Subject: Bare frame for a six-rotor drone, 50 a year

Hello,

We build survey and inspection drones for small firms and need a bare hexacopter frame. We add the motors, propellers, battery and electronics. We expect to take 50 frames a year. It is a mid-priced product: cost matters, but so does a frame that lasts.

Take-off mass is up to 8 kg, including 2 kg of payload strapped or clamped under the hub, where we need 220 mm of height above the ground. The bare frame may weigh 2.3 kg. Assembled, it must fit a van shelf of 1,100 x 1,000 mm, 350 mm high.

Each motor gives up to 30 N of thrust and weighs about 100 g with its propeller. Motors are up to 44 mm across, with four M3 holes on 19 mm, 19 x 25 mm or 25 mm circles, and a shaft end that needs 9 mm. Propellers go up to 17 inches, with at least 30 mm between tips. With 15 inch propellers they hover at 4,000 to 5,000 rpm; larger ones turn slower. Each motor should stand upright within half a degree about its arm. Its three leads, 3.5 mm thick each, must be protected all the way to the hub.

Our controller deck sits on top, on four M3 screws at 154 x 130 mm. We need to reach the electronics under it without taking the frame apart.

Pilots land on wet grass and gravel, at up to 0.5 m/s. Take 450 N as the peak for a level landing. The craft must not tip on a 20° slope. An arm should survive a 100 N knock at its tip from any side, and a damaged arm must come off without disturbing the others.

Regards

# The design

**How far out the motors sit**

A 17 inch propeller is 432 mm across, and in a regular hexagon the distance between neighbouring motors equals their radius. With 30 mm between tips the radius must be at least 462 mm. I take 475 mm, which leaves 43 mm. The motor mounts end at 500 mm, so the frame spans 1,000 mm and fits the shelf assembled. So the arms needn't fold, and I leave hinges out: they would add weight and play, and the motors have to stay upright within half a degree.

**Holding six arms**

Full thrust puts 30 N x (475 - 136.5) mm, about 10.2 N m, on the middle of an arm's root screws. A knock of 100 N at the tip puts 36 N m there. My first thought is one strong plate with the arms clamped on top. At the inner end of the arm's seat a 2.5 mm hexagonal plate is about 83 mm wide, and the knock bends it to 6 x 37,800 / (83 x 2.5²) = 437 MPa. I allow 300 MPa in 7075-T6, so a single plate would have to be just over 3 mm thick. Even at 3.1 mm its section there has only 83 x 3.1³ / 12 = 206 mm⁴, a nineteenth of the arm tube's 3,950 mm⁴, and the arm would nod on it.

With two plates 30 mm apart, the moment becomes a push in one and a pull in the other: 10,200 / 31.9 = 320 N each at full thrust. The top plate can then be 1.2 mm thick. The bottom one stays at 2.5 mm, because it also takes the legs. Both are 7075-T6, laser-cut, since 50 a year doesn't pay for a press tool.

The top plate has a 168 mm square opening for reaching the electronics. I cut its corners off by 44 mm, and the metal left there carries the four deck holes.

Between the plates each arm has a milled 6061-T6 root seat, so the screws clamp metal on metal. Four M3 screws enter it through each plate. At 0.8 N m each pulls about 0.8 / (0.2 x 0.003) = 1,330 N, and with a friction of 0.2 four of them hold 1,070 N per plate, three times what full thrust asks.

**The arm tube: strong, but near the rotor's note**

The knock sets the tube. It is worst sideways, at the cross-pin holes 155 mm from the centre: 100 N x 345 mm = 34.5 N m. A 25 x 0.7 mm tube has a section modulus of about 225 mm³ there, which gives 153 MPa. I allow 165 MPa in 6061-T6. A 20 x 0.7 mm tube would see about 270 MPa, practically its yield. At full thrust the 25 mm tube sees only 31 MPa.

Then vibration. The free 310 mm of tube has a stiffness of 3 x 69,000 x 3,950 / 310³ = 27 N/mm. With about 0.17 kg at the tip (motor, propeller, mount and a share of the tube) it rings near 64 Hz, or 3,800 rpm, and a little lower with the give of the root. That is just under hover speed with 15 inch propellers. A 1 mm wall would raise it to about 74 Hz, in the middle of the hover range, and add 120 g. I keep 0.7 mm until the arms are changed.

Carbon tubes and plates would be lighter. The mass limit can be met in aluminium, though, and at a middle price I prefer it.

**Keeping the motor upright, and its leads whole**

At the root the tube is bonded into its seat, with a 5.95 mm cross pin in 6 mm reamed holes. At the tip a slit mount pinches it with four M2.5 screws, and a turned sleeve bonded inside keeps the thin wall from being crushed. A 2.95 mm key in 3 mm holes clocks the mount; the motor plate covers it, so it can't fall out. The play at the key is worth 0.05 / 12.5, or 0.23°, and that at the pin about 0.2°: together roughly 0.4°.

The motor plate is 2.5 mm 7075-T6. Four slots take all three of your hole patterns, and a 10 mm hole clears the shaft end. A 44 mm motor overhangs the 38 mm plate, so the plate's own screws are countersunk. The motor's screws go in from below, behind a thin laminate cover.

The leads go round the plate's edge into a side window of the mount, then down the tube, and leave through a rubber grommet in the root seat. Three 3.5 mm leads make a bundle of 7.5 mm, and the grommet has a 9 mm bore. The mount is tumbled to round the rims that the leads lie on. Nothing on the frame covers the short bend round the plate's edge, so six 80 mm lengths of 8 mm braided polyester sleeve must come loose in the box, each with a ring of heat-shrink. The parts list doesn't have them yet. The builder slips one over each motor's three leads, from the motor into the window, and shrinks the ring over its end at the motor.

**Legs for a slope and a payload**

The legs screw to the bottom plate 132 mm apart. If they went straight down, a craft with its mass at arm height, 283 mm, would tip at atan(66 / 283) = 13°. Leaning them 22° outward puts the skids 326 mm apart and raises this to 30°. The hub's underside then stands 266 mm above the ground.

Four struts and two skids are 7075-T6 tube, 16 x 0.8 mm. At 450 N each foot carries 112.5 N. If the feet slide freely, a strut's top sees 112.5 x 97 = 10.9 N m, about 90 MPa in the end that is reamed for its spigot. A skid sees 112.5 x 146 = 16.4 N m at its bolt hole, about 125 MPa. Strut and skid meet in a tee of sintered PA12: 200 a year is too few for a mould, and powder gives both bores in one piece. EPDM caps with a deeper sole keep the tees 5.2 mm off the ground.

The bottom plate is the weak link. Across its 253 mm, the two legs of one side make 6 x 21,800 / (253 x 2.5²) = 83 MPa on average. Beside the flanges I estimate 240 MPa when the feet slide, still to be tested.

**Order of assembly and repair**

The strut flanges go on first, since the top plate would later hide some of their nuts. Skids, tees, struts and caps are built on the bench, pushed onto the flanges and bolted. Each arm is also built on the bench, set on its tab of the bottom plate and held by four screws from below. The top plate closes the hub, and then all 48 root screws are tightened. The locating lips of each seat lie outside the ends of the plates, so an arm slides straight out once its own eight screws are gone and its leads are unplugged.

**Against the brief**

- Shelf: met, at 1,000 x 885 x 301 of 1,100 x 1,000 x 350 mm.
- Mass: 2.3 kg met on paper. The pieces add up to about 2.0 kg, which is the specification's figure: hub plates 0.58, roots 0.23, arms 0.31, motor mounts 0.36, legs 0.40, fasteners 0.15. The change to the arms may add to that, so a frame must be weighed with the new ones.
- Propellers: met, 43 mm between tips.
- Motor patterns, shaft, deck and access: met, with 19 to 25 mm slots, a 10 mm hole, deck holes at 154 x 130 mm and a 168 mm opening.
- Leads: missed until the braided sleeves are in the parts list. These will cover the bend from the motor into the mount's window, and the frame covers the rest of the way to the hub.
- Upright motors: play allows 0.4° of the half degree. Hole errors come on top, and the 0.1° left is only 0.02 mm at the tube. So a jig must hold each mount upright while its arm is bonded and clamped, and this is to be measured.
- Thrust: met as a steady load, 31 of 165 MPa in the tube and 320 of 1,070 N at the root screws.
- A frame that lasts: missed, as the arms ring near hover. To clear 5,000 rpm, or 83 Hz, by a fifth they must ring at 100 Hz, which takes (100 / 64)² = 2.4 times the stiffness. A 2 mm wall would give that, but its own weight holds the arm to about 95 Hz, and it adds 0.49 kg and brings the frame to 2.5 kg. So a wider tube or a carbon one has to be worked out, together with its seats, its mounts and the give of the root.
- Knock: the tube holds, at 153 of 165 MPa. An upward knock loads each plate's joint with about 1,140 N, slightly over its friction, and a sideways one just reaches it, so the root may slip until the screws bear on their holes. Before release each joint needs more grip, from M4 screws or a dowel, and then a test.
- Landing: struts and skids hold, at 90 and 125 MPa against a yield near 500. The nylon tees and the bottom plate are to be tested, and so is the sag, which I estimate at 4 of the 5.2 mm under the tees.
- Slope: met, as long as the centre of mass stays below 163 / tan 20° = 447 mm.
- Payload: room under the hub met, 266 mm for the 220 needed. In flight 2 kg is only 20 N on the bottom plate, and in a landing it is part of the 450 N.
- Arm swap: met.
- Wet ground: anodised aluminium, stainless screws and EPDM suit it; to be proven in use.
- Cost: not costed. The pieces must be priced for 50 frames a year before release.

Two hazards and one trade-off remain. Every run-up passes through the arm's resonance, and with 17 inch propellers or heavier motors hover may sit on it, so the builder must balance the rotors and set a notch filter. One chipped blade undoes that and could crack an arm in flight, so before release the arms must be changed to ring clear of hover with every propeller you allow. The model doesn't have that change yet: it still has the 25 x 0.7 mm arm tubes. A hard landing on one skid, or a drop, may bend the bottom plate. All 450 N on one skid would double the 240 MPa to 480, and I allow 300. This stays open: a thicker plate or doublers at the flanges must be worked out before release. And that plate has no payload holes, so straps or clamps must do.

design.py (build123d, millimetres) builds the pieces and their assembly, and ends with product, the parts list, where each made piece names the folder of its shop programs. Its other words: bodies: what moves as one, the first standing still; joins: how the copies of a body hold; joints: a tree, each at 0 in the pose drawn; order: each copy with the way it comes from, and how far; carries: the load of its use; yearly: how many are made in a year; spec: the ratings, loads, sizes and flows of such a product; tools: tool points with their payload.

FILE: design.py
"""A two-plate hub, six tube arms with motor mounts, and two skids on four struts.

It comes bare. The builder adds motors, propellers, speed controllers, flight controller and battery.
"""

import math

from build123d import *


# Hub. Sizes that end in _r are radii from its centre, along an arm.
arm_count = 6
bottom_flats = 253
top_flats = 258
plate_gap = 30
bottom_thickness = 2.5
top_thickness = 1.2
tab_width = 42
tab_blend = 20
bottom_tab_r = 178
top_tab_r = 157
opening_size = 168
opening_corner = 44
opening_blend = 15
deck_pitch = (154, 130)  # holes for the builder's controller deck

# Clearances and edges
m25_clear = 2.7
m3_clear = 3.2
tube_bolt_hole = 3.4
lead_in = 0.5
edge_break = 0.3
clamp_gap = 1
print_play = 0.5
pin_play = 0.05  # of the pin and the key in their reamed holes: both together leave a motor 0.4 degrees of roll
end_play = 0.5  # between each end of an arm and its shoulder

# Arm
arm_d = 25
arm_wall = 0.7
arm_bore = 25.1  # of the seats at both ends
arm_start_r = 124
arm_length = 333

# Root seat
root_screw_r = (130, 143)
root_screw_span = 33
root_thread = 3
root_width = 28  # over its side walls
root_web = 1.5  # carries the grommet
root_window_r = (127, 157)
root_window_width = 24
ear_size = (6.5, 5.5)  # along the arm, and high
seat_end_r = 165
wing_r = (155, 164)
wing_thickness = 1.5
cradle_end_r = 182
cradle_thickness = 1.5
lip_end_r = 160.5
lip_play = 0.3
lip_notch = 2
pin_r = 155
pin_boss_d = 11.5
pin_boss_height = 3.5
pin_head_room = 8.2
pin_hole = 6  # reamed
pin_length = 32
pin_thread = 4
pin_thread_depth = 8
pin_drill = (3.3, 11)  # diameter and depth

# Anti-crush sleeve in an arm's outer end, and the grommet at its inner end
sleeve_d = 23.3
sleeve_bore = 21.3
sleeve_length = 17.5
sleeve_key_hole = 4
grommet_bore = 9
grommet_seat = 12
grommet_d = 16
grommet_lip = 2

# Motor mount. Sizes that end in _x run outward from its inner face.
mount_r = 440
mount_length = 60
mount_width = 37
mount_height = 30
mount_lip = 1  # behind the tube
mount_lead_hole = 21
mount_wall = 1.5
mount_rail = 6  # takes the outer screws
chamber_end_x = 44
throat_end_x = 49  # lets a key reach the motor's outer screws
window_x = (19.5, 53.5)
window_height = 20
window_round = 5.5
pocket_round = 6.5
mount_screw_x = (4, 14, 46, 56)
mount_screw_span = 30
mount_thread = 2.5
mount_tap_drill = 2.05
mount_thread_depth = 7  # in the corner posts
head_room = 5  # counterbores of the pinch screws and the key
pinch_sink = 10
key_x = 12.5
key_hole = 3  # reamed
key_length = 3
key_head = (4.5, 0.7)  # diameter and height
key_sink = 0.8
motor_plate_size = (50, 38)
motor_plate_thickness = 2.5
cover_size = (50, 37)
cover_thickness = 0.8
plate_corner = 1
motor_circles = (19, 25)
motor_shaft_hole = 10
countersink_d = 5.6  # no screw stands above the motor's face

# Landing gear
leg_d = 16
leg_wall = 0.8
leg_lean = 22
strut_length = 248
flange_pitch = (132, 108)
flange_size = 35
flange_corner = 8
flange_thickness = 3
flange_screw_pitch = 21
boss_radius = 9.5
boss_tail = (8, 7.5)  # centre and radius of its end under the strut
boss_height = 9.5  # at the strut's axis
strut_seat = (14.6, 24)  # reamed in each end: diameter and depth
spigot_d = 14.5
spigot_length = 22
spigot_bore = (9, 28)  # diameter and depth
spigot_bolt = 12  # from the strut's upper end
tee_length = 55
tee_width = 23
tee_bore = 16.3
tee_sole = 10
tee_depth = 10.2  # under the skid's axis
tee_flank = 5  # under the skid's axis, where the bevels of the sole begin
tee_ledge = 3.5
tee_top = 11
tee_top_width = 21.5
tee_nib = (6, 5)  # width and length of the point under the skid
tee_rib = (2, 4)  # and of the rib above it
socket_d = 22.5
socket_mouth_d = 19.5
socket_post = (14.2, 8, 12.5)  # backs the strut's wall under the bolt: across, thick and high
socket_floor = 10.5
socket_waist = 23  # where the taper begins
socket_top = 36.5
socket_bolt = 18
socket_pad_d = 8
skid_length = 424
foot_d = 27
foot_sole = 3  # more rubber under the skid, which keeps the tees 5 mm off the ground
foot_length = 34
foot_neck = (23, 4)  # diameter and length
foot_barrel = 21.5  # from the mouth to the dome
foot_dome_d = 24
foot_dome_radius = 15
foot_shoulder = 1
foot_tip_d = 8
foot_bore = 15.4  # stretches over the skid
foot_ring = (14.8, 6)  # a tighter band at the bottom of the bore: diameter and length
foot_depth = 24
foot_hollow = 12

# Standard fasteners, with their tightening torques
screws = {  # standard, thread and length
    "Root screw": ("ISO7380", root_thread, 8),  # 0.8 N m
    "Flange screw": ("ISO7380", 3, 12),  # 0.8 N m
    "Socket screw": ("ISO4762", 3, 30),  # 0.25 N m, on nylon
    "Skid screw": ("ISO7380", 3, 30),  # 0.25 N m, on nylon
    "Strut screw": ("ISO4762", 3, 22),  # 0.6 N m
    "Pinch screw": ("ISO4762", mount_thread, 10),  # 0.3 N m
    "Flush screw": ("ISO10642", mount_thread, 8),  # 0.4 N m
    "Cover screw": ("ISO7380", mount_thread, 5),  # 0.15 N m, on laminate
    "Pin screw": ("ISO7380", pin_thread, 6),  # 1 N m
}
heads = {  # diameter, height, key, edge radius
    ("ISO4762", 2.5): (4.5, 2.5, 2, 0.25),
    ("ISO4762", 3): (5.5, 3, 2.5, 0.3),
    ("ISO10642", 2.5): (countersink_d, 1.55, 1.5, 0),
    ("ISO7380", 2.5): (4.7, 1.4, 1.5, 1.2),
    ("ISO7380", 3): (5.7, 1.65, 2, 1.4),
    ("ISO7380", 4): (7.6, 2.2, 2.5, 1.9),
}
washer_d = 7  # ISO 7089
washer_thickness = 0.5
nut_thread = 3  # ISO 10511
nut_flats = 5.5
nut_hexagon = 2.4
nut_collar = (5.2, 4)  # diameter and overall height

# Worked out
lean_sin, lean_cos = math.sin(math.radians(leg_lean)), math.cos(math.radians(leg_lean))
leg_reach = socket_floor + strut_length
skid_x = flange_pitch[0] / 2 + leg_reach * lean_sin
skid_z = foot_d / 2 + foot_sole
hub_z = skid_z + leg_reach * lean_cos + boss_height
arm_height = plate_gap / 2
arm_z = hub_z + bottom_thickness + arm_height
top_z = arm_z + arm_height
arm_angles = [i * 360 / arm_count for i in range(arm_count)]
pin_d = pin_hole - pin_play
key_d = key_hole - pin_play
pin_x = pin_r - arm_start_r
pin_boss_y = tab_width / 2 + pin_boss_height
ear_y = (root_screw_span + ear_size[0]) / 2
root_x = (-end_play - root_web, seat_end_r - arm_start_r)
top_lip_x = (top_tab_r + lip_play - arm_start_r, lip_end_r - arm_start_r)
bottom_lip_x = (bottom_tab_r + lip_play - arm_start_r, cradle_end_r - arm_start_r)
root_window = (*[r - arm_start_r for r in root_window_r], root_window_width)
arm_key_x = mount_r + key_x - arm_start_r
sleeve_key_z = arm_length - arm_key_x
mount_grip = arm_start_r + arm_length - mount_r + end_play
motor_plate_x = mount_length - motor_plate_size[0] / 2
cover_x = cover_size[0] / 2
chamber = (mount_grip + mount_lip, chamber_end_x, mount_width - 2 * mount_wall)
throat = (chamber[0], throat_end_x, mount_width - 2 * mount_rail)
tip_pocket = (chamber[0], mount_length - mount_wall, throat[2])
window = (*window_x, window_height, window_round)


def pairs(places, span):
    """Two points, span apart across the arm, at each place along it."""
    return [(x, side * span / 2) for x in places for side in (1, -1)]


def corners(width, height, centre=(0, 0)):
    """The four corners of a hole pattern."""
    return [(centre[0] + x, centre[1] + y) for x, y in pairs((width / 2, -width / 2), height)]


root_holes = [tuple(Vector(p).rotate(Axis.Z, a))[:2] for a in arm_angles for p in pairs(root_screw_r, root_screw_span)]
seat_holes = pairs([r - arm_start_r for r in root_screw_r], root_screw_span)
flange_holes = corners(flange_screw_pitch, flange_screw_pitch)
leg_holes = [p for centre in corners(*flange_pitch) for p in corners(flange_screw_pitch, flange_screw_pitch, centre)]
deck_holes = corners(*deck_pitch)
front_holes, back_holes, rail_holes, post_holes = (pairs([x], mount_screw_span) for x in mount_screw_x)
flush_holes = pairs([x - motor_plate_x for x in mount_screw_x[1:]], mount_screw_span)
cover_holes = pairs([x - cover_x for x in mount_screw_x[::2]], mount_screw_span)
strut_holes = (socket_bolt - socket_floor, strut_length - spigot_bolt)
skid_holes = (-flange_pitch[1] / 2, flange_pitch[1] / 2)
spigot_plane = Plane((0, 0, boss_height), x_dir=(lean_cos, 0, -lean_sin), z_dir=(lean_sin, 0, lean_cos))


def hub_outline(flats, tab_r):
    """The hexagon with a tab on each corner, blended into its sides."""
    with BuildSketch() as outline:
        RegularPolygon(flats / 2, arm_count, major_radius=False)
        with PolarLocations(tab_r / 2, arm_count):
            Rectangle(tab_r, tab_width)
        fillet(outline.vertices().filter_by(lambda v: math.hypot(v.X, v.Y) < tab_r), tab_blend)
        fillet(outline.vertices().filter_by(lambda v: math.hypot(v.X, v.Y) > tab_r), plate_corner)
    return outline.sketch


def opening_outline():
    """The top plate's access opening: a square with its corners cut."""
    with BuildSketch() as outline:
        Rectangle(opening_size, opening_size)
        chamfer(outline.vertices(), opening_corner)
        fillet(outline.vertices(), opening_blend)
    return outline.sketch


def plate_outline(size):
    with BuildSketch() as outline:
        RectangleRounded(*size, plate_corner)
    return outline.sketch


def mount_outline():
    with BuildSketch() as outline:
        with Locations((mount_length / 2, 0)):
            RectangleRounded(mount_length, mount_width, plate_corner)
    return outline.sketch


def pocket_outline(start, end, width, radius=pocket_round):
    """A milled room, from start to end along the arm."""
    with BuildSketch() as outline:
        with Locations(((start + end) / 2, 0)):
            RectangleRounded(end - start, width, radius)
    return outline.sketch


def ears_outline():
    """A root seat's four ears on one side, seen from that side."""
    with BuildSketch() as outline:
        with Locations(*pairs([r - arm_start_r for r in root_screw_r], plate_gap - ear_size[1])):
            Rectangle(*ear_size)
    return outline.sketch


def wing_outline():
    """The ledge that carries the upper lip out to the tab's width, seen from the side."""
    with BuildSketch() as outline:
        with Locations((wing_r[0] - arm_start_r, arm_height)):
            Rectangle(wing_r[1] - wing_r[0], wing_thickness, align=(Align.MIN, Align.MAX))
    return outline.sketch


def motor_slots_outline():
    inner, outer = (d / 2 for d in motor_circles)
    with BuildSketch() as outline:
        with PolarLocations((inner + outer) / 2, 4, start_angle=45):
            SlotCenterToCenter(outer - inner, m3_clear)
    return outline.sketch


def flange_outline():
    with BuildSketch() as outline:
        RectangleRounded(flange_size, flange_size, flange_corner)
    return outline.sketch


def boss_outline():
    """The egg-shaped boss of a strut flange, which leaves room for the outer screw heads."""
    tail_x, tail_radius = boss_tail
    nx = (boss_radius - tail_radius) / tail_x
    ny = math.sqrt(1 - nx**2)
    head, tail = (boss_radius * nx, boss_radius * ny), (tail_x + tail_radius * nx, tail_radius * ny)
    with BuildSketch() as outline:
        with BuildLine():
            ThreePointArc(head, (-boss_radius, 0), (head[0], -head[1]))
            Line((head[0], -head[1]), (tail[0], -tail[1]))
            ThreePointArc((tail[0], -tail[1]), (tail_x + tail_radius, 0), tail)
            Line(tail, head)
        make_face()
    return outline.sketch


def make_bottom_plate():
    with BuildPart() as plate:
        extrude(hub_outline(bottom_flats, bottom_tab_r), bottom_thickness, dir=(0, 0, 1))
        with Locations(*root_holes, *leg_holes):
            Hole(m3_clear / 2)
    return plate.part


def make_top_plate():
    with BuildPart() as plate:
        extrude(hub_outline(top_flats, top_tab_r), top_thickness, dir=(0, 0, 1))
        extrude(opening_outline(), top_thickness, dir=(0, 0, 1), mode=Mode.SUBTRACT)
        with Locations(*root_holes, *deck_holes):
            Hole(m3_clear / 2)
    return plate.part


def make_root_seat():
    """Solid between the hub's plates, and screwed to each; the arm is bonded and pinned in it. Origin on the arm's axis, at the tube's inner end."""
    start, end = root_x
    (top_lip, top_lip_end), (bottom_lip, tip) = top_lip_x, bottom_lip_x
    with BuildPart() as seat:
        with Locations((start, 0, 0)):
            Box(end - start, root_width, plate_gap, align=(Align.MIN, Align.CENTER, Align.CENTER))
        extrude(Plane.XZ * ears_outline(), ear_y, both=True)
        extrude(Plane.XZ * wing_outline(), tab_width / 2, both=True)
        # The lips on the wing and under the cradle locate on the ends of the plates' tabs
        with BuildSketch(Plane.XZ):
            with Locations((top_lip, arm_height)):
                Rectangle(top_lip_end - top_lip, top_thickness, align=(Align.MIN, Align.MIN))
            with Locations((end, -arm_height)):
                Rectangle(tip - end, cradle_thickness, align=(Align.MIN, Align.MIN))
            with Locations((bottom_lip, -arm_height)):
                Rectangle(tip - bottom_lip, bottom_thickness, align=(Align.MIN, Align.MAX))
        extrude(amount=tab_width / 2, both=True)
        with BuildSketch(Plane.YZ):
            with Locations((0, arm_height + top_thickness)):
                RegularPolygon(lip_notch / 2, 4)
        extrude(amount=end, mode=Mode.SUBTRACT)
        # A boss on each side, for the cross pin
        with BuildSketch(Plane.XZ):
            with Locations((pin_x, 0)):
                Circle(pin_boss_d / 2)
        extrude(amount=pin_boss_y, both=True)
        with Locations(*[Pos(pin_x, 0, 0) * Rot(a, 0, 0) * Pos(0, 0, pin_boss_y) for a in (90, -90)]):
            CounterBoreHole(pin_hole / 2, pin_head_room / 2, pin_boss_y - pin_length / 2, pin_boss_y)
        # The window leaves a ring at each end of the tube's seat, and two side walls that touch the tube
        extrude(pocket_outline(*root_window), arm_height, both=True, mode=Mode.SUBTRACT)
        with BuildSketch():
            Polygon((start, 0), (start, grommet_seat / 2), (-end_play, grommet_seat / 2), (-end_play, arm_bore / 2),
                    (end - lead_in, arm_bore / 2), (end, arm_bore / 2 + lead_in), (end, 0), align=None)
        revolve(axis=Axis.X, mode=Mode.SUBTRACT)
        with Locations(*seat_holes):
            Hole(root_thread / 2)
    return seat.part


def make_root_pin():
    """Keeps the arm from twisting or pulling out. Along Z, origin in its middle."""
    with BuildPart() as pin:
        Cylinder(pin_d / 2, pin_length)
        chamfer(pin.edges().filter_by(GeomType.CIRCLE), edge_break)
        with Locations(Plane.XY.offset(pin_length / 2), Plane.YX.offset(pin_length / 2)):
            Hole(pin_thread / 2, pin_thread_depth)
            Hole(pin_drill[0] / 2, pin_drill[1])
    return pin.part


def make_arm_tube():
    """Along X from its inner end."""
    with BuildPart() as tube:
        with BuildSketch(Plane.YZ):
            Circle(arm_d / 2)
            Circle(arm_d / 2 - arm_wall, mode=Mode.SUBTRACT)
        extrude(amount=arm_length)
        with Locations(Plane.XZ), Locations((pin_x, 0)):
            Hole(pin_hole / 2)
        with Locations((arm_key_x, 0, arm_d / 2)):
            Hole(key_hole / 2, arm_d / 2)
    return tube.part


def make_sleeve():
    """Backs the tube's wall under the mount's jaws. Along Z, origin at the end that lies flush with the tube's."""
    with BuildPart() as sleeve:
        with BuildSketch():
            Circle(sleeve_d / 2)
            Circle(sleeve_bore / 2, mode=Mode.SUBTRACT)
        extrude(amount=sleeve_length)
        chamfer(sleeve.faces().sort_by(Axis.Z)[-1].outer_wire().edges(), lead_in)
        with Locations(Plane.YZ.offset(sleeve_d / 2)), Locations((0, sleeve_key_z)):
            Hole(sleeve_key_hole / 2, sleeve_d / 2)
    return sleeve.part


def make_mount_body():
    """Pinches the tube and carries the motor plate. Origin on the arm's axis, at its inner face."""
    top = mount_height / 2
    with BuildPart() as body:
        extrude(mount_outline(), top, both=True)
        # Chamber and throat open the way to the motor's screws; the windows pass its leads and cooling air
        extrude(pocket_outline(*chamber), top, both=True, mode=Mode.SUBTRACT)
        extrude(pocket_outline(*throat), top, both=True, mode=Mode.SUBTRACT)
        extrude(Plane.XY.offset(mount_wall - top) * pocket_outline(*tip_pocket), mount_height, mode=Mode.SUBTRACT)
        extrude(Plane.XZ * pocket_outline(*window), mount_width / 2, both=True, mode=Mode.SUBTRACT)
        # The tube's seat; the lip behind it keeps the leads off the tube's end
        with Locations(Plane.ZY):
            CounterSinkHole(arm_bore / 2, arm_bore / 2 + lead_in, mount_grip, 90)
            Hole(mount_lead_hole / 2, mount_grip + mount_lip)
        # The slit runs out into the windows
        Box(window_x[0] + 1, mount_width, clamp_gap, align=(Align.MIN, Align.CENTER, Align.CENTER), mode=Mode.SUBTRACT)
        # The pinch screws bear on the jaws alone: the front pair goes in from above, the back pair from below
        with Locations(*front_holes, *back_holes, *rail_holes):
            Hole(mount_thread / 2)
        with Locations(Plane.XY.offset(top)):
            with Locations(*post_holes):
                Hole(mount_thread / 2, mount_thread_depth)
                Hole(mount_tap_drill / 2)
            with Locations(*front_holes):
                CounterBoreHole(m25_clear / 2, head_room / 2, pinch_sink, top)
            with Locations((key_x, 0)):
                CounterBoreHole(key_hole / 2, head_room / 2, key_sink, top)
        with Locations(Pos(0, 0, -top) * flip), Locations(*back_holes):
            CounterBoreHole(m25_clear / 2, head_room / 2, pinch_sink, top)
    return body.part


def make_mount_key():
    """Clocks the mount on its tube and keeps it on; the motor plate shuts it in. Origin under its head."""
    with BuildPart() as key:
        Cylinder(key_d / 2, key_length, align=(Align.CENTER, Align.CENTER, Align.MAX))
        chamfer(key.edges().group_by(Axis.Z)[0], edge_break)
        Cylinder(key_head[0] / 2, key_head[1], align=(Align.CENTER, Align.CENTER, Align.MIN))
    return key.part


def make_motor_plate():
    """Origin on the motor's axis."""
    with BuildPart() as plate:
        extrude(plate_outline(motor_plate_size), motor_plate_thickness)
        extrude(motor_slots_outline(), motor_plate_thickness, mode=Mode.SUBTRACT)
        Hole(motor_shaft_hole / 2)
        with Locations(Plane.XY.offset(motor_plate_thickness)), Locations(*flush_holes):
            CounterSinkHole(m25_clear / 2, countersink_d / 2, counter_sink_angle=90)
    return plate.part


def make_mount_cover():
    with BuildPart() as cover:
        extrude(plate_outline(cover_size), cover_thickness)
        with Locations(*cover_holes):
            Hole(m25_clear / 2)
    return cover.part


def make_strut_flange():
    """Spigot up, leaning toward +X. Origin in the middle of the face that bears on the bottom plate."""
    with BuildPart() as flange:
        extrude(flange_outline(), flange_thickness)
        chamfer(flange.edges().group_by(Axis.Z)[-1], edge_break)
        with Locations(*flange_holes):
            Hole(m3_clear / 2)
        # The boss is cut square to the strut, whose end bears on it
        with BuildPart():
            extrude(boss_outline(), 2 * boss_height, dir=(0, 0, 1))
            split(bisect_by=spigot_plane, keep=Keep.BOTTOM)
        with BuildSketch(spigot_plane):
            Circle(spigot_d / 2)
        extrude(amount=spigot_length)
        chamfer(flange.faces().filter_by(GeomType.PLANE).sort_by(Axis.Z)[-1].edges(), lead_in)
        with Locations(spigot_plane.offset(spigot_length)):
            Hole(spigot_bore[0] / 2, spigot_bore[1])
        with Locations(spigot_plane.offset(spigot_bolt)), Locations(Plane.XZ):
            Hole(tube_bolt_hole / 2)
    return flange.part


def make_strut():
    """Along Z from its lower end."""
    with BuildPart() as strut:
        with BuildSketch():
            Circle(leg_d / 2)
            Circle(leg_d / 2 - leg_wall, mode=Mode.SUBTRACT)
        extrude(amount=strut_length)
        with Locations(Plane.XY.offset(strut_length), Plane.YX):
            Hole(strut_seat[0] / 2, strut_seat[1])
        with Locations(Plane.XZ), Locations(*[(0, z) for z in strut_holes]):
            Hole(tube_bolt_hole / 2)
    return strut.part


def make_skid():
    """Along Y, origin in its middle."""
    with BuildPart() as skid:
        with BuildSketch(Plane.XZ):
            Circle(leg_d / 2)
            Circle(leg_d / 2 - leg_wall, mode=Mode.SUBTRACT)
        extrude(amount=skid_length / 2, both=True)
        with Locations(Plane.YZ), Locations(*[(y, 0) for y in skid_holes]):
            Hole(tube_bolt_hole / 2)
    return skid.part


def make_tee():
    """The skid runs along Y, the strut along Z; both are bonded in and bolted. Origin where their axes meet."""
    bore, end = tee_bore / 2, tee_length / 2
    post_d, post_thickness, post_height = socket_post
    half = [(tee_sole / 2, -tee_depth), (tee_width / 2, -tee_flank), (tee_width / 2, tee_ledge), (tee_top_width / 2, tee_ledge), (tee_top_width / 2, tee_top)]
    with BuildPart() as tee:
        with BuildSketch(Plane.XZ):
            Polygon(*half, *[(-x, z) for x, z in reversed(half)], align=None)
        extrude(amount=end, both=True)
        # A point below the skid and a rib above it, on the end toward the foot
        with BuildSketch(Plane.XY.offset(-tee_depth)):
            Polygon((-tee_nib[0] / 2, end), (tee_nib[0] / 2, end), (0, end + tee_nib[1]), align=None)
        extrude(amount=tee_depth)
        with Locations((0, end, 0)):
            Box(*tee_rib, tee_depth, align=(Align.CENTER, Align.MIN, Align.MIN))
        # The socket, thickest at its root
        with BuildSketch(Plane.XZ):
            Polygon((0, 0), (socket_d / 2, 0), (socket_d / 2, socket_waist), (socket_mouth_d / 2, socket_top), (0, socket_top), align=None)
        revolve(axis=Axis.Z)
        with BuildSketch(Plane.XZ):
            with Locations((0, socket_bolt)):
                Circle(socket_pad_d / 2)
        extrude(amount=tee_width / 2, both=True)
        with Locations((0, 0, socket_top)):
            CounterSinkHole(bore, bore + lead_in, socket_top - socket_floor, 90)
        with BuildPart() as post:
            with BuildSketch(Plane.XY.offset(socket_floor)):
                Circle(post_d / 2)
                Rectangle(post_thickness, post_d + 1, mode=Mode.INTERSECT)
            extrude(amount=post_height)
            chamfer(post.edges().group_by(Axis.Z)[-1], lead_in)
        # The skid's bore, and the holes for both bolts
        with Locations(Plane.XZ.offset(end)):
            CounterSinkHole(bore, bore + lead_in, tee_length + tee_nib[1], 90)
        with Locations(Plane.YZ, Plane.XZ.shift_origin((0, 0, socket_bolt))):
            Hole((m3_clear + print_play) / 2)
    return tee.part


def make_foot():
    """The domed cap on a skid's end. Along Z from its mouth, with its sole toward +Y."""
    (neck_d, neck_length), (ring_d, ring_length) = foot_neck, foot_ring
    with BuildPart() as foot:
        with BuildSketch(Plane.XZ):
            with BuildLine():
                Polyline((foot_tip_d / 2, foot_length), (0, foot_length), (0, 0), (neck_d / 2, 0), (neck_d / 2, foot_barrel), (foot_dome_d / 2, foot_barrel))
                RadiusArc((foot_dome_d / 2, foot_barrel), (foot_tip_d / 2, foot_length), -foot_dome_radius)
            make_face()
        revolve(axis=Axis.Z)
        with BuildPart() as barrel:
            with BuildSketch(Plane.XY.offset(foot_barrel)):
                with Locations((0, foot_sole / 2)):
                    SlotCenterToCenter(foot_sole, foot_d, rotation=90)
            extrude(amount=neck_length - foot_shoulder - foot_barrel)
            chamfer(barrel.edges().filter_by(Plane.XY), foot_shoulder)
        with BuildSketch(Plane.XZ):
            with BuildLine():
                RadiusArc((0, foot_depth + foot_hollow / 2), (foot_hollow / 2, foot_depth), foot_hollow / 2)
                Polyline((foot_hollow / 2, foot_depth), (ring_d / 2, foot_depth), (ring_d / 2, foot_depth - ring_length),
                         (foot_bore / 2, foot_depth - ring_length - 3 * lead_in), (foot_bore / 2, 2 * lead_in),
                         (foot_bore / 2 + 2 * lead_in, 0), (0, 0), (0, foot_depth + foot_hollow / 2))
            make_face()
        revolve(axis=Axis.Z, mode=Mode.SUBTRACT)
    return foot.part


def make_grommet():
    """Along Z, origin on the upper side of its groove."""
    with BuildPart() as grommet:
        with Locations((0, 0, -root_web / 2)):
            Cylinder(grommet_d / 2, root_web + 2 * grommet_lip)
            fillet(grommet.edges().filter_by(GeomType.CIRCLE), grommet_lip / 2)
            Cylinder(grommet_d / 2, root_web, mode=Mode.SUBTRACT)
            Cylinder(grommet_seat / 2, root_web)
        Hole(grommet_bore / 2)
    return grommet.part


def make_screw(standard, d, length):
    head_d, head_height, key, edge = heads[standard, d]
    with BuildPart() as screw:
        Cylinder(d / 2, length, align=(Align.CENTER, Align.CENTER, Align.MAX))
        chamfer(screw.edges().group_by(Axis.Z)[0], edge_break)
        if standard == "ISO10642":
            Cone(d / 2, head_d / 2, head_height, align=(Align.CENTER, Align.CENTER, Align.MAX))
        else:
            Cylinder(head_d / 2, head_height, align=(Align.CENTER, Align.CENTER, Align.MIN))
            fillet(screw.edges().group_by(Axis.Z)[-1], edge)
        with BuildSketch(screw.faces().sort_by(Axis.Z)[-1]):
            RegularPolygon(key / 2, 6, major_radius=False)
        extrude(amount=-0.6 * head_height, mode=Mode.SUBTRACT)
    return screw.part


def make_locknut():
    with BuildPart() as nut:
        with BuildSketch():
            RegularPolygon(nut_flats / 2, 6, major_radius=False)
        extrude(amount=nut_hexagon)
        Cylinder(nut_collar[0] / 2, nut_collar[1], align=(Align.CENTER, Align.CENTER, Align.MIN))
        fillet(nut.edges().group_by(Axis.Z)[-1], edge_break)
        Hole(nut_thread / 2)
    return nut.part


def make_washer():
    with BuildPart() as washer:
        Cylinder(washer_d / 2, washer_thickness, align=(Align.CENTER, Align.CENTER, Align.MIN))
        Hole(m3_clear / 2)
    return washer.part


# Places. An arm's X points outward; a leg's Z runs up its strut, and a tee's Y toward its foot.
flip, along_x, along_y = Rot(180, 0, 0), Rot(0, 90, 0), Rot(-90, 0, 0)
on_washer = Pos(0, 0, washer_thickness)
roots = [Rot(0, 0, a) * Pos(arm_start_r, 0, arm_z) for a in arm_angles]
mounts = [Rot(0, 0, a) * Pos(mount_r, 0, arm_z) for a in arm_angles]
motor_plates = [at * Pos(motor_plate_x, 0, mount_height / 2) for at in mounts]
covers = [at * Pos(cover_x, 0, -mount_height / 2) * flip for at in mounts]
skids = [Rot(0, 0, a) * Pos(skid_x, 0, skid_z) * Rot(0, -leg_lean, 0) for a in (0, 180)]
legs = [at * Pos(0, y, 0) for at in skids for y in skid_holes]
tees = [at * Pos(0, y, 0) * Rot(0, 0, 180 * (y < 0)) for at in skids for y in skid_holes]
feet = [at * Rot(0, leg_lean, 0) * Rot(0, 0, a) * along_y * Pos(0, 0, skid_length / 2 - foot_depth) for at in skids for a in (180, 0)]
flanges = [Rot(0, 0, a) * Pos(flange_pitch[0] / 2, y, hub_z) * flip for a in (0, 180) for y in skid_holes]

# The faces under the heads of screws that come from both sides. Root screws: all the lower ones, then the upper.
pinch_faces = [at * side * Pos(x, y, mount_height / 2 - pinch_sink) for at in mounts for side, holes in ((Pos(), front_holes), (flip, back_holes)) for x, y in holes]
root_faces = [at * side * Pos(x, y, arm_height + plate) for side, plate in ((flip, bottom_thickness), (Pos(), top_thickness)) for at in roots for x, y in seat_holes]

# Each through bolt: the face under its head, and the length that it grips. Those of the legs have a washer at each end.
flange_bolts = [(at * Pos(x, y, flange_thickness), flange_thickness + bottom_thickness) for at in flanges for x, y in flange_holes]
leg_bolts = {
    "Socket screw": [(at * Pos(0, tee_width / 2, socket_bolt) * along_y, tee_width) for at in tees],
    "Skid screw": [(at * Pos(tee_width / 2, 0, 0) * along_x, tee_width) for at in legs],
    "Strut screw": [(at * Pos(0, leg_d / 2, leg_reach - spigot_bolt) * along_y, leg_d) for at in tees],
}
leg_head_faces = [at for bolts in leg_bolts.values() for at, grip in bolts]
leg_nut_faces = [at * Pos(0, 0, -grip) * flip for bolts in leg_bolts.values() for at, grip in bolts]
hub_nut_faces = [at * Pos(0, 0, -grip) * flip for at, grip in flange_bolts]


def way(place, direction):
    """A direction of that place, in the product's frame."""
    return list(Vector(direction).transform(Plane(place).reverse_transform) - place.position)


def put(name, numbers, place, direction, travel):
    """A step of the assembly: these copies, counted from 0, come in from a direction of that place."""
    return {"put": [f"{name}-{n + 1}" for n in numbers], "from": way(place, direction), "travel": travel}


def leg_bolt_steps(screw, leg):
    """One bolt of a leg: washer, screw, washer, locknut."""
    at, grip = leg_bolts[screw][leg]
    n = list(leg_bolts).index(screw) * len(legs) + leg
    return [put("Washer", [n], at, (0, 0, 1), 5), put(screw, [leg], at, (0, 0, 1), grip + 12),
            put("Washer", [len(leg_head_faces) + n], at, (0, 0, -1), 10), put("Locknut", [len(hub_nut_faces) + n], at, (0, 0, -1), 10)]


def arm_steps(i):
    """One arm, built on the bench; it is held on its tab until its own four screws are in from below."""
    at, two, four, six = roots[i], *(range(n * i, n * (i + 1)) for n in (2, 4, 6))
    steps = [
        {"put": [f"Root seat-{i + 1}"]},
        put("Grommet", [i], at, (-1, 0, 0), 10),
        put("Arm tube", [i], at, (1, 0, 0), 65),
        put("Root pin", [i], at, (0, 1, 0), 50),
        put("Pin screw", two[:1], at, (0, -1, 0), 15),
        put("Pin screw", two[1:], at, (0, 1, 0), 15),
        put("Sleeve", [i], at, (1, 0, 0), 25),
        put("Mount body", [i], at, (1, 0, 0), 30),
        put("Mount key", [i], at, (0, 0, 1), 10),
        put("Pinch screw", four[:2], at, (0, 0, 1), 25),
        put("Pinch screw", four[2:], at, (0, 0, -1), 25),
        put("Motor plate", [i], at, (0, 0, 1), 10),
        put("Flush screw", six, at, (0, 0, 1), 12),
        put("Mount cover", [i], at, (0, 0, -1), 10),
        put("Cover screw", four, at, (0, 0, -1), 10),
    ]
    return [{"group": f"arm {i + 1}", "steps": steps}, {"put": [f"@arm {i + 1}"], "from": [0, 0, 1], "travel": 30},
            put("Root screw", four, at, (0, 0, -1), 12)]


def gear_steps(i):
    """One skid with its two struts, built on the bench, pushed onto its flanges and bolted."""
    steps, bolts = [{"put": [f"Skid-{i + 1}"]}], []
    for n in (2 * i, 2 * i + 1):
        steps += [
            put("Tee", [n], tees[n], (0, 1, 0), skid_length / 2),
            *leg_bolt_steps("Skid screw", n),
            put("Strut", [n], tees[n], (0, 0, 1), 25),
            *leg_bolt_steps("Socket screw", n),
            put("Foot", [n], tees[n], (0, 1, 0), 30),
        ]
        bolts += leg_bolt_steps("Strut screw", n)
    return [{"group": f"gear {i + 1}", "steps": steps}, {"put": [f"@gear {i + 1}"], "from": way(skids[i], (0, 0, -1)), "travel": 30}, *bolts]


def made(folder, material, finish):
    return {"folder": folder, "material": material, "finish": finish}


def fastener(size):
    return {"bought": size, "material": "stainless steel 304", "finish": "blackened steel"}


strong_alloy = "aluminium 7075-T6"
alloy = "aluminium 6061-T6"
laminate = "phenolic laminate"
grey, black = "#d4d4d4", "#262626"
anodised = f"{grey} anodised aluminium"
arms, four_legs = range(1, arm_count + 1), range(1, len(legs) + 1)

if __name__ == "__main__":
    root_seat, root_pin = make_root_seat(), make_root_pin()
    arm_tube, sleeve, grommet, mount_key = make_arm_tube(), make_sleeve(), make_grommet(), make_mount_key()
    mount_body, motor_plate, mount_cover = make_mount_body(), make_motor_plate(), make_mount_cover()
    strut_flange, strut, tee, skid, foot = make_strut_flange(), make_strut(), make_tee(), make_skid(), make_foot()
    screw = {name: make_screw(*size) for name, size in screws.items()}
    washer, locknut = make_washer(), make_locknut()
    assembly = Compound(children=[
        Pos(0, 0, hub_z) * make_bottom_plate(),  # Bottom plate-1
        Pos(0, 0, top_z) * make_top_plate(),  # Top plate-1
        *[at * root_seat for at in roots],  # Root seat
        *[at * Pos(pin_x, 0, 0) * along_y * root_pin for at in roots],  # Root pin
        *[at * arm_tube for at in roots],  # Arm tube
        *[at * Pos(arm_length, 0, 0) * Rot(0, -90, 0) * sleeve for at in roots],  # Sleeve
        *[at * Pos(-end_play, 0, 0) * along_x * grommet for at in roots],  # Grommet
        *[at * mount_body for at in mounts],  # Mount body
        *[at * Pos(key_x, 0, mount_height / 2 - key_sink) * mount_key for at in mounts],  # Mount key
        *[at * motor_plate for at in motor_plates],  # Motor plate
        *[at * mount_cover for at in covers],  # Mount cover
        *[at * strut_flange for at in flanges],  # Strut flange
        *[at * Pos(0, 0, socket_floor) * strut for at in legs],  # Strut
        *[at * tee for at in tees],  # Tee
        *[at * skid for at in skids],  # Skid
        *[at * foot for at in feet],  # Foot
        *[at * Rot(a, 0, 0) * Pos(pin_x, 0, pin_length / 2) * screw["Pin screw"] for at in roots for a in (90, -90)],  # Pin screw
        *[at * screw["Pinch screw"] for at in pinch_faces],  # Pinch screw
        *[at * Pos(x, y, motor_plate_thickness) * screw["Flush screw"] for at in motor_plates for x, y in flush_holes],  # Flush screw
        *[at * Pos(x, y, cover_thickness) * screw["Cover screw"] for at in covers for x, y in cover_holes],  # Cover screw
        *[at * screw["Root screw"] for at in root_faces],  # Root screw
        *[at * screw["Flange screw"] for at, grip in flange_bolts],  # Flange screw
        *[at * on_washer * screw["Socket screw"] for at, grip in leg_bolts["Socket screw"]],  # Socket screw
        *[at * on_washer * screw["Skid screw"] for at, grip in leg_bolts["Skid screw"]],  # Skid screw
        *[at * on_washer * screw["Strut screw"] for at, grip in leg_bolts["Strut screw"]],  # Strut screw
        *[at * washer for at in leg_head_faces + leg_nut_faces],  # Washer
        *[at * locknut for at in hub_nut_faces],  # Locknut
        *[at * on_washer * locknut for at in leg_nut_faces],  # Locknut
    ])

product = {
    "name": "Hexacopter drone frame",
    "yearly": 50,
    "pieces": {
        "Bottom plate": made("bottom_plate", strong_alloy, anodised),
        "Top plate": made("top_plate", strong_alloy, anodised),
        "Root seat": made("root_seat", alloy, anodised),
        "Root pin": made("root_pin", strong_alloy, anodised),
        "Arm tube": made("arm_tube", alloy, anodised),
        "Sleeve": made("sleeve", alloy, anodised),
        "Mount body": made("mount_body", alloy, anodised),
        "Mount key": made("mount_key", strong_alloy, anodised),
        "Motor plate": made("motor_plate", strong_alloy, anodised),
        "Mount cover": made("mount_cover", laminate, f"{grey} paint"),
        "Strut flange": made("strut_flange", alloy, anodised),
        "Strut": made("strut", strong_alloy, f"{black} anodised aluminium"),
        "Tee": made("tee", "PA12", f"{grey} plastic"),
        "Skid": made("skid", strong_alloy, anodised),
        "Foot": made("foot", "rubber EPDM", f"{grey} rubber"),
        "Grommet": {"bought": "rubber grommet 9 x 12 x 1.5", "material": "rubber EPDM", "finish": "black rubber", "grams": 0.7},
        **{name: fastener(f"{standard} M{d}x{length}") for name, (standard, d, length) in screws.items()},
        "Washer": fastener(f"ISO7089 M{nut_thread}"),
        "Locknut": fastener(f"ISO10511 M{nut_thread}"),
    },
    "bodies": {"frame": []},
    # Every screw that has no locknut is set with medium threadlocker, which is not listed as a join
    "joins": [
        *[[f"Arm tube-{i}", f"{piece}-{i}", "glue"] for i in arms for piece in ("Root seat", "Sleeve")],  # toughened epoxy
        *[[f"Arm tube-{i}", f"Mount body-{i}", "clamp"] for i in arms],
        *[[f"Tee-{i}", tube, "glue"] for i in four_legs for tube in (f"Strut-{i}", f"Skid-{(i + 1) // 2}")],
        *[[f"Foot-{i}", f"Skid-{(i + 1) // 2}", join] for i in four_legs for join in ("press", "glue")],  # rubber cement keeps the sole down
    ],
    # The frame is rigid: it has no joints, drives or cables of its own. The six rotor axes stand upright through the
    # motor plates; the builder's leads run through a mount's window, down the arm and out of its grommet into the hub.
    "joints": [],
    "order": [
        {"put": ["Bottom plate-1"]},
        put("Strut flange", range(len(flanges)), Pos(), (0, 0, -1), 10),
        put("Flange screw", range(len(flange_bolts)), Pos(), (0, 0, -1), 15),
        put("Locknut", range(len(flange_bolts)), Pos(), (0, 0, 1), 10),
        *[step for i in range(len(skids)) for step in gear_steps(i)],
        *[step for i in range(arm_count) for step in arm_steps(i)],
        put("Top plate", [0], Pos(), (0, 0, 1), 10),
        put("Root screw", range(len(root_holes), len(root_faces)), Pos(), (0, 0, 1), 12),
    ],
    "tools": [{"on": "Bottom plate-1", "at": [0, 0, hub_z], "payload_kg": 2}],
    "carries": [{"on": ["Bottom plate-1"], "newtons": 450}],  # a landing at 0.5 m/s with 8 kg, nearly 6 g, taken as a steady load
    "spec": {
        "grams": 2000,
        "size": [1000, 885, None],
        "mates": [[f"Motor plate-{i}", f"PCD {d}"] for i in arms for d in motor_circles],
        "loads": [{"on": f"Motor plate-{i}", "newtons": 30, "way": [0, 0, 1]} for i in arms],  # full thrust
    },
}
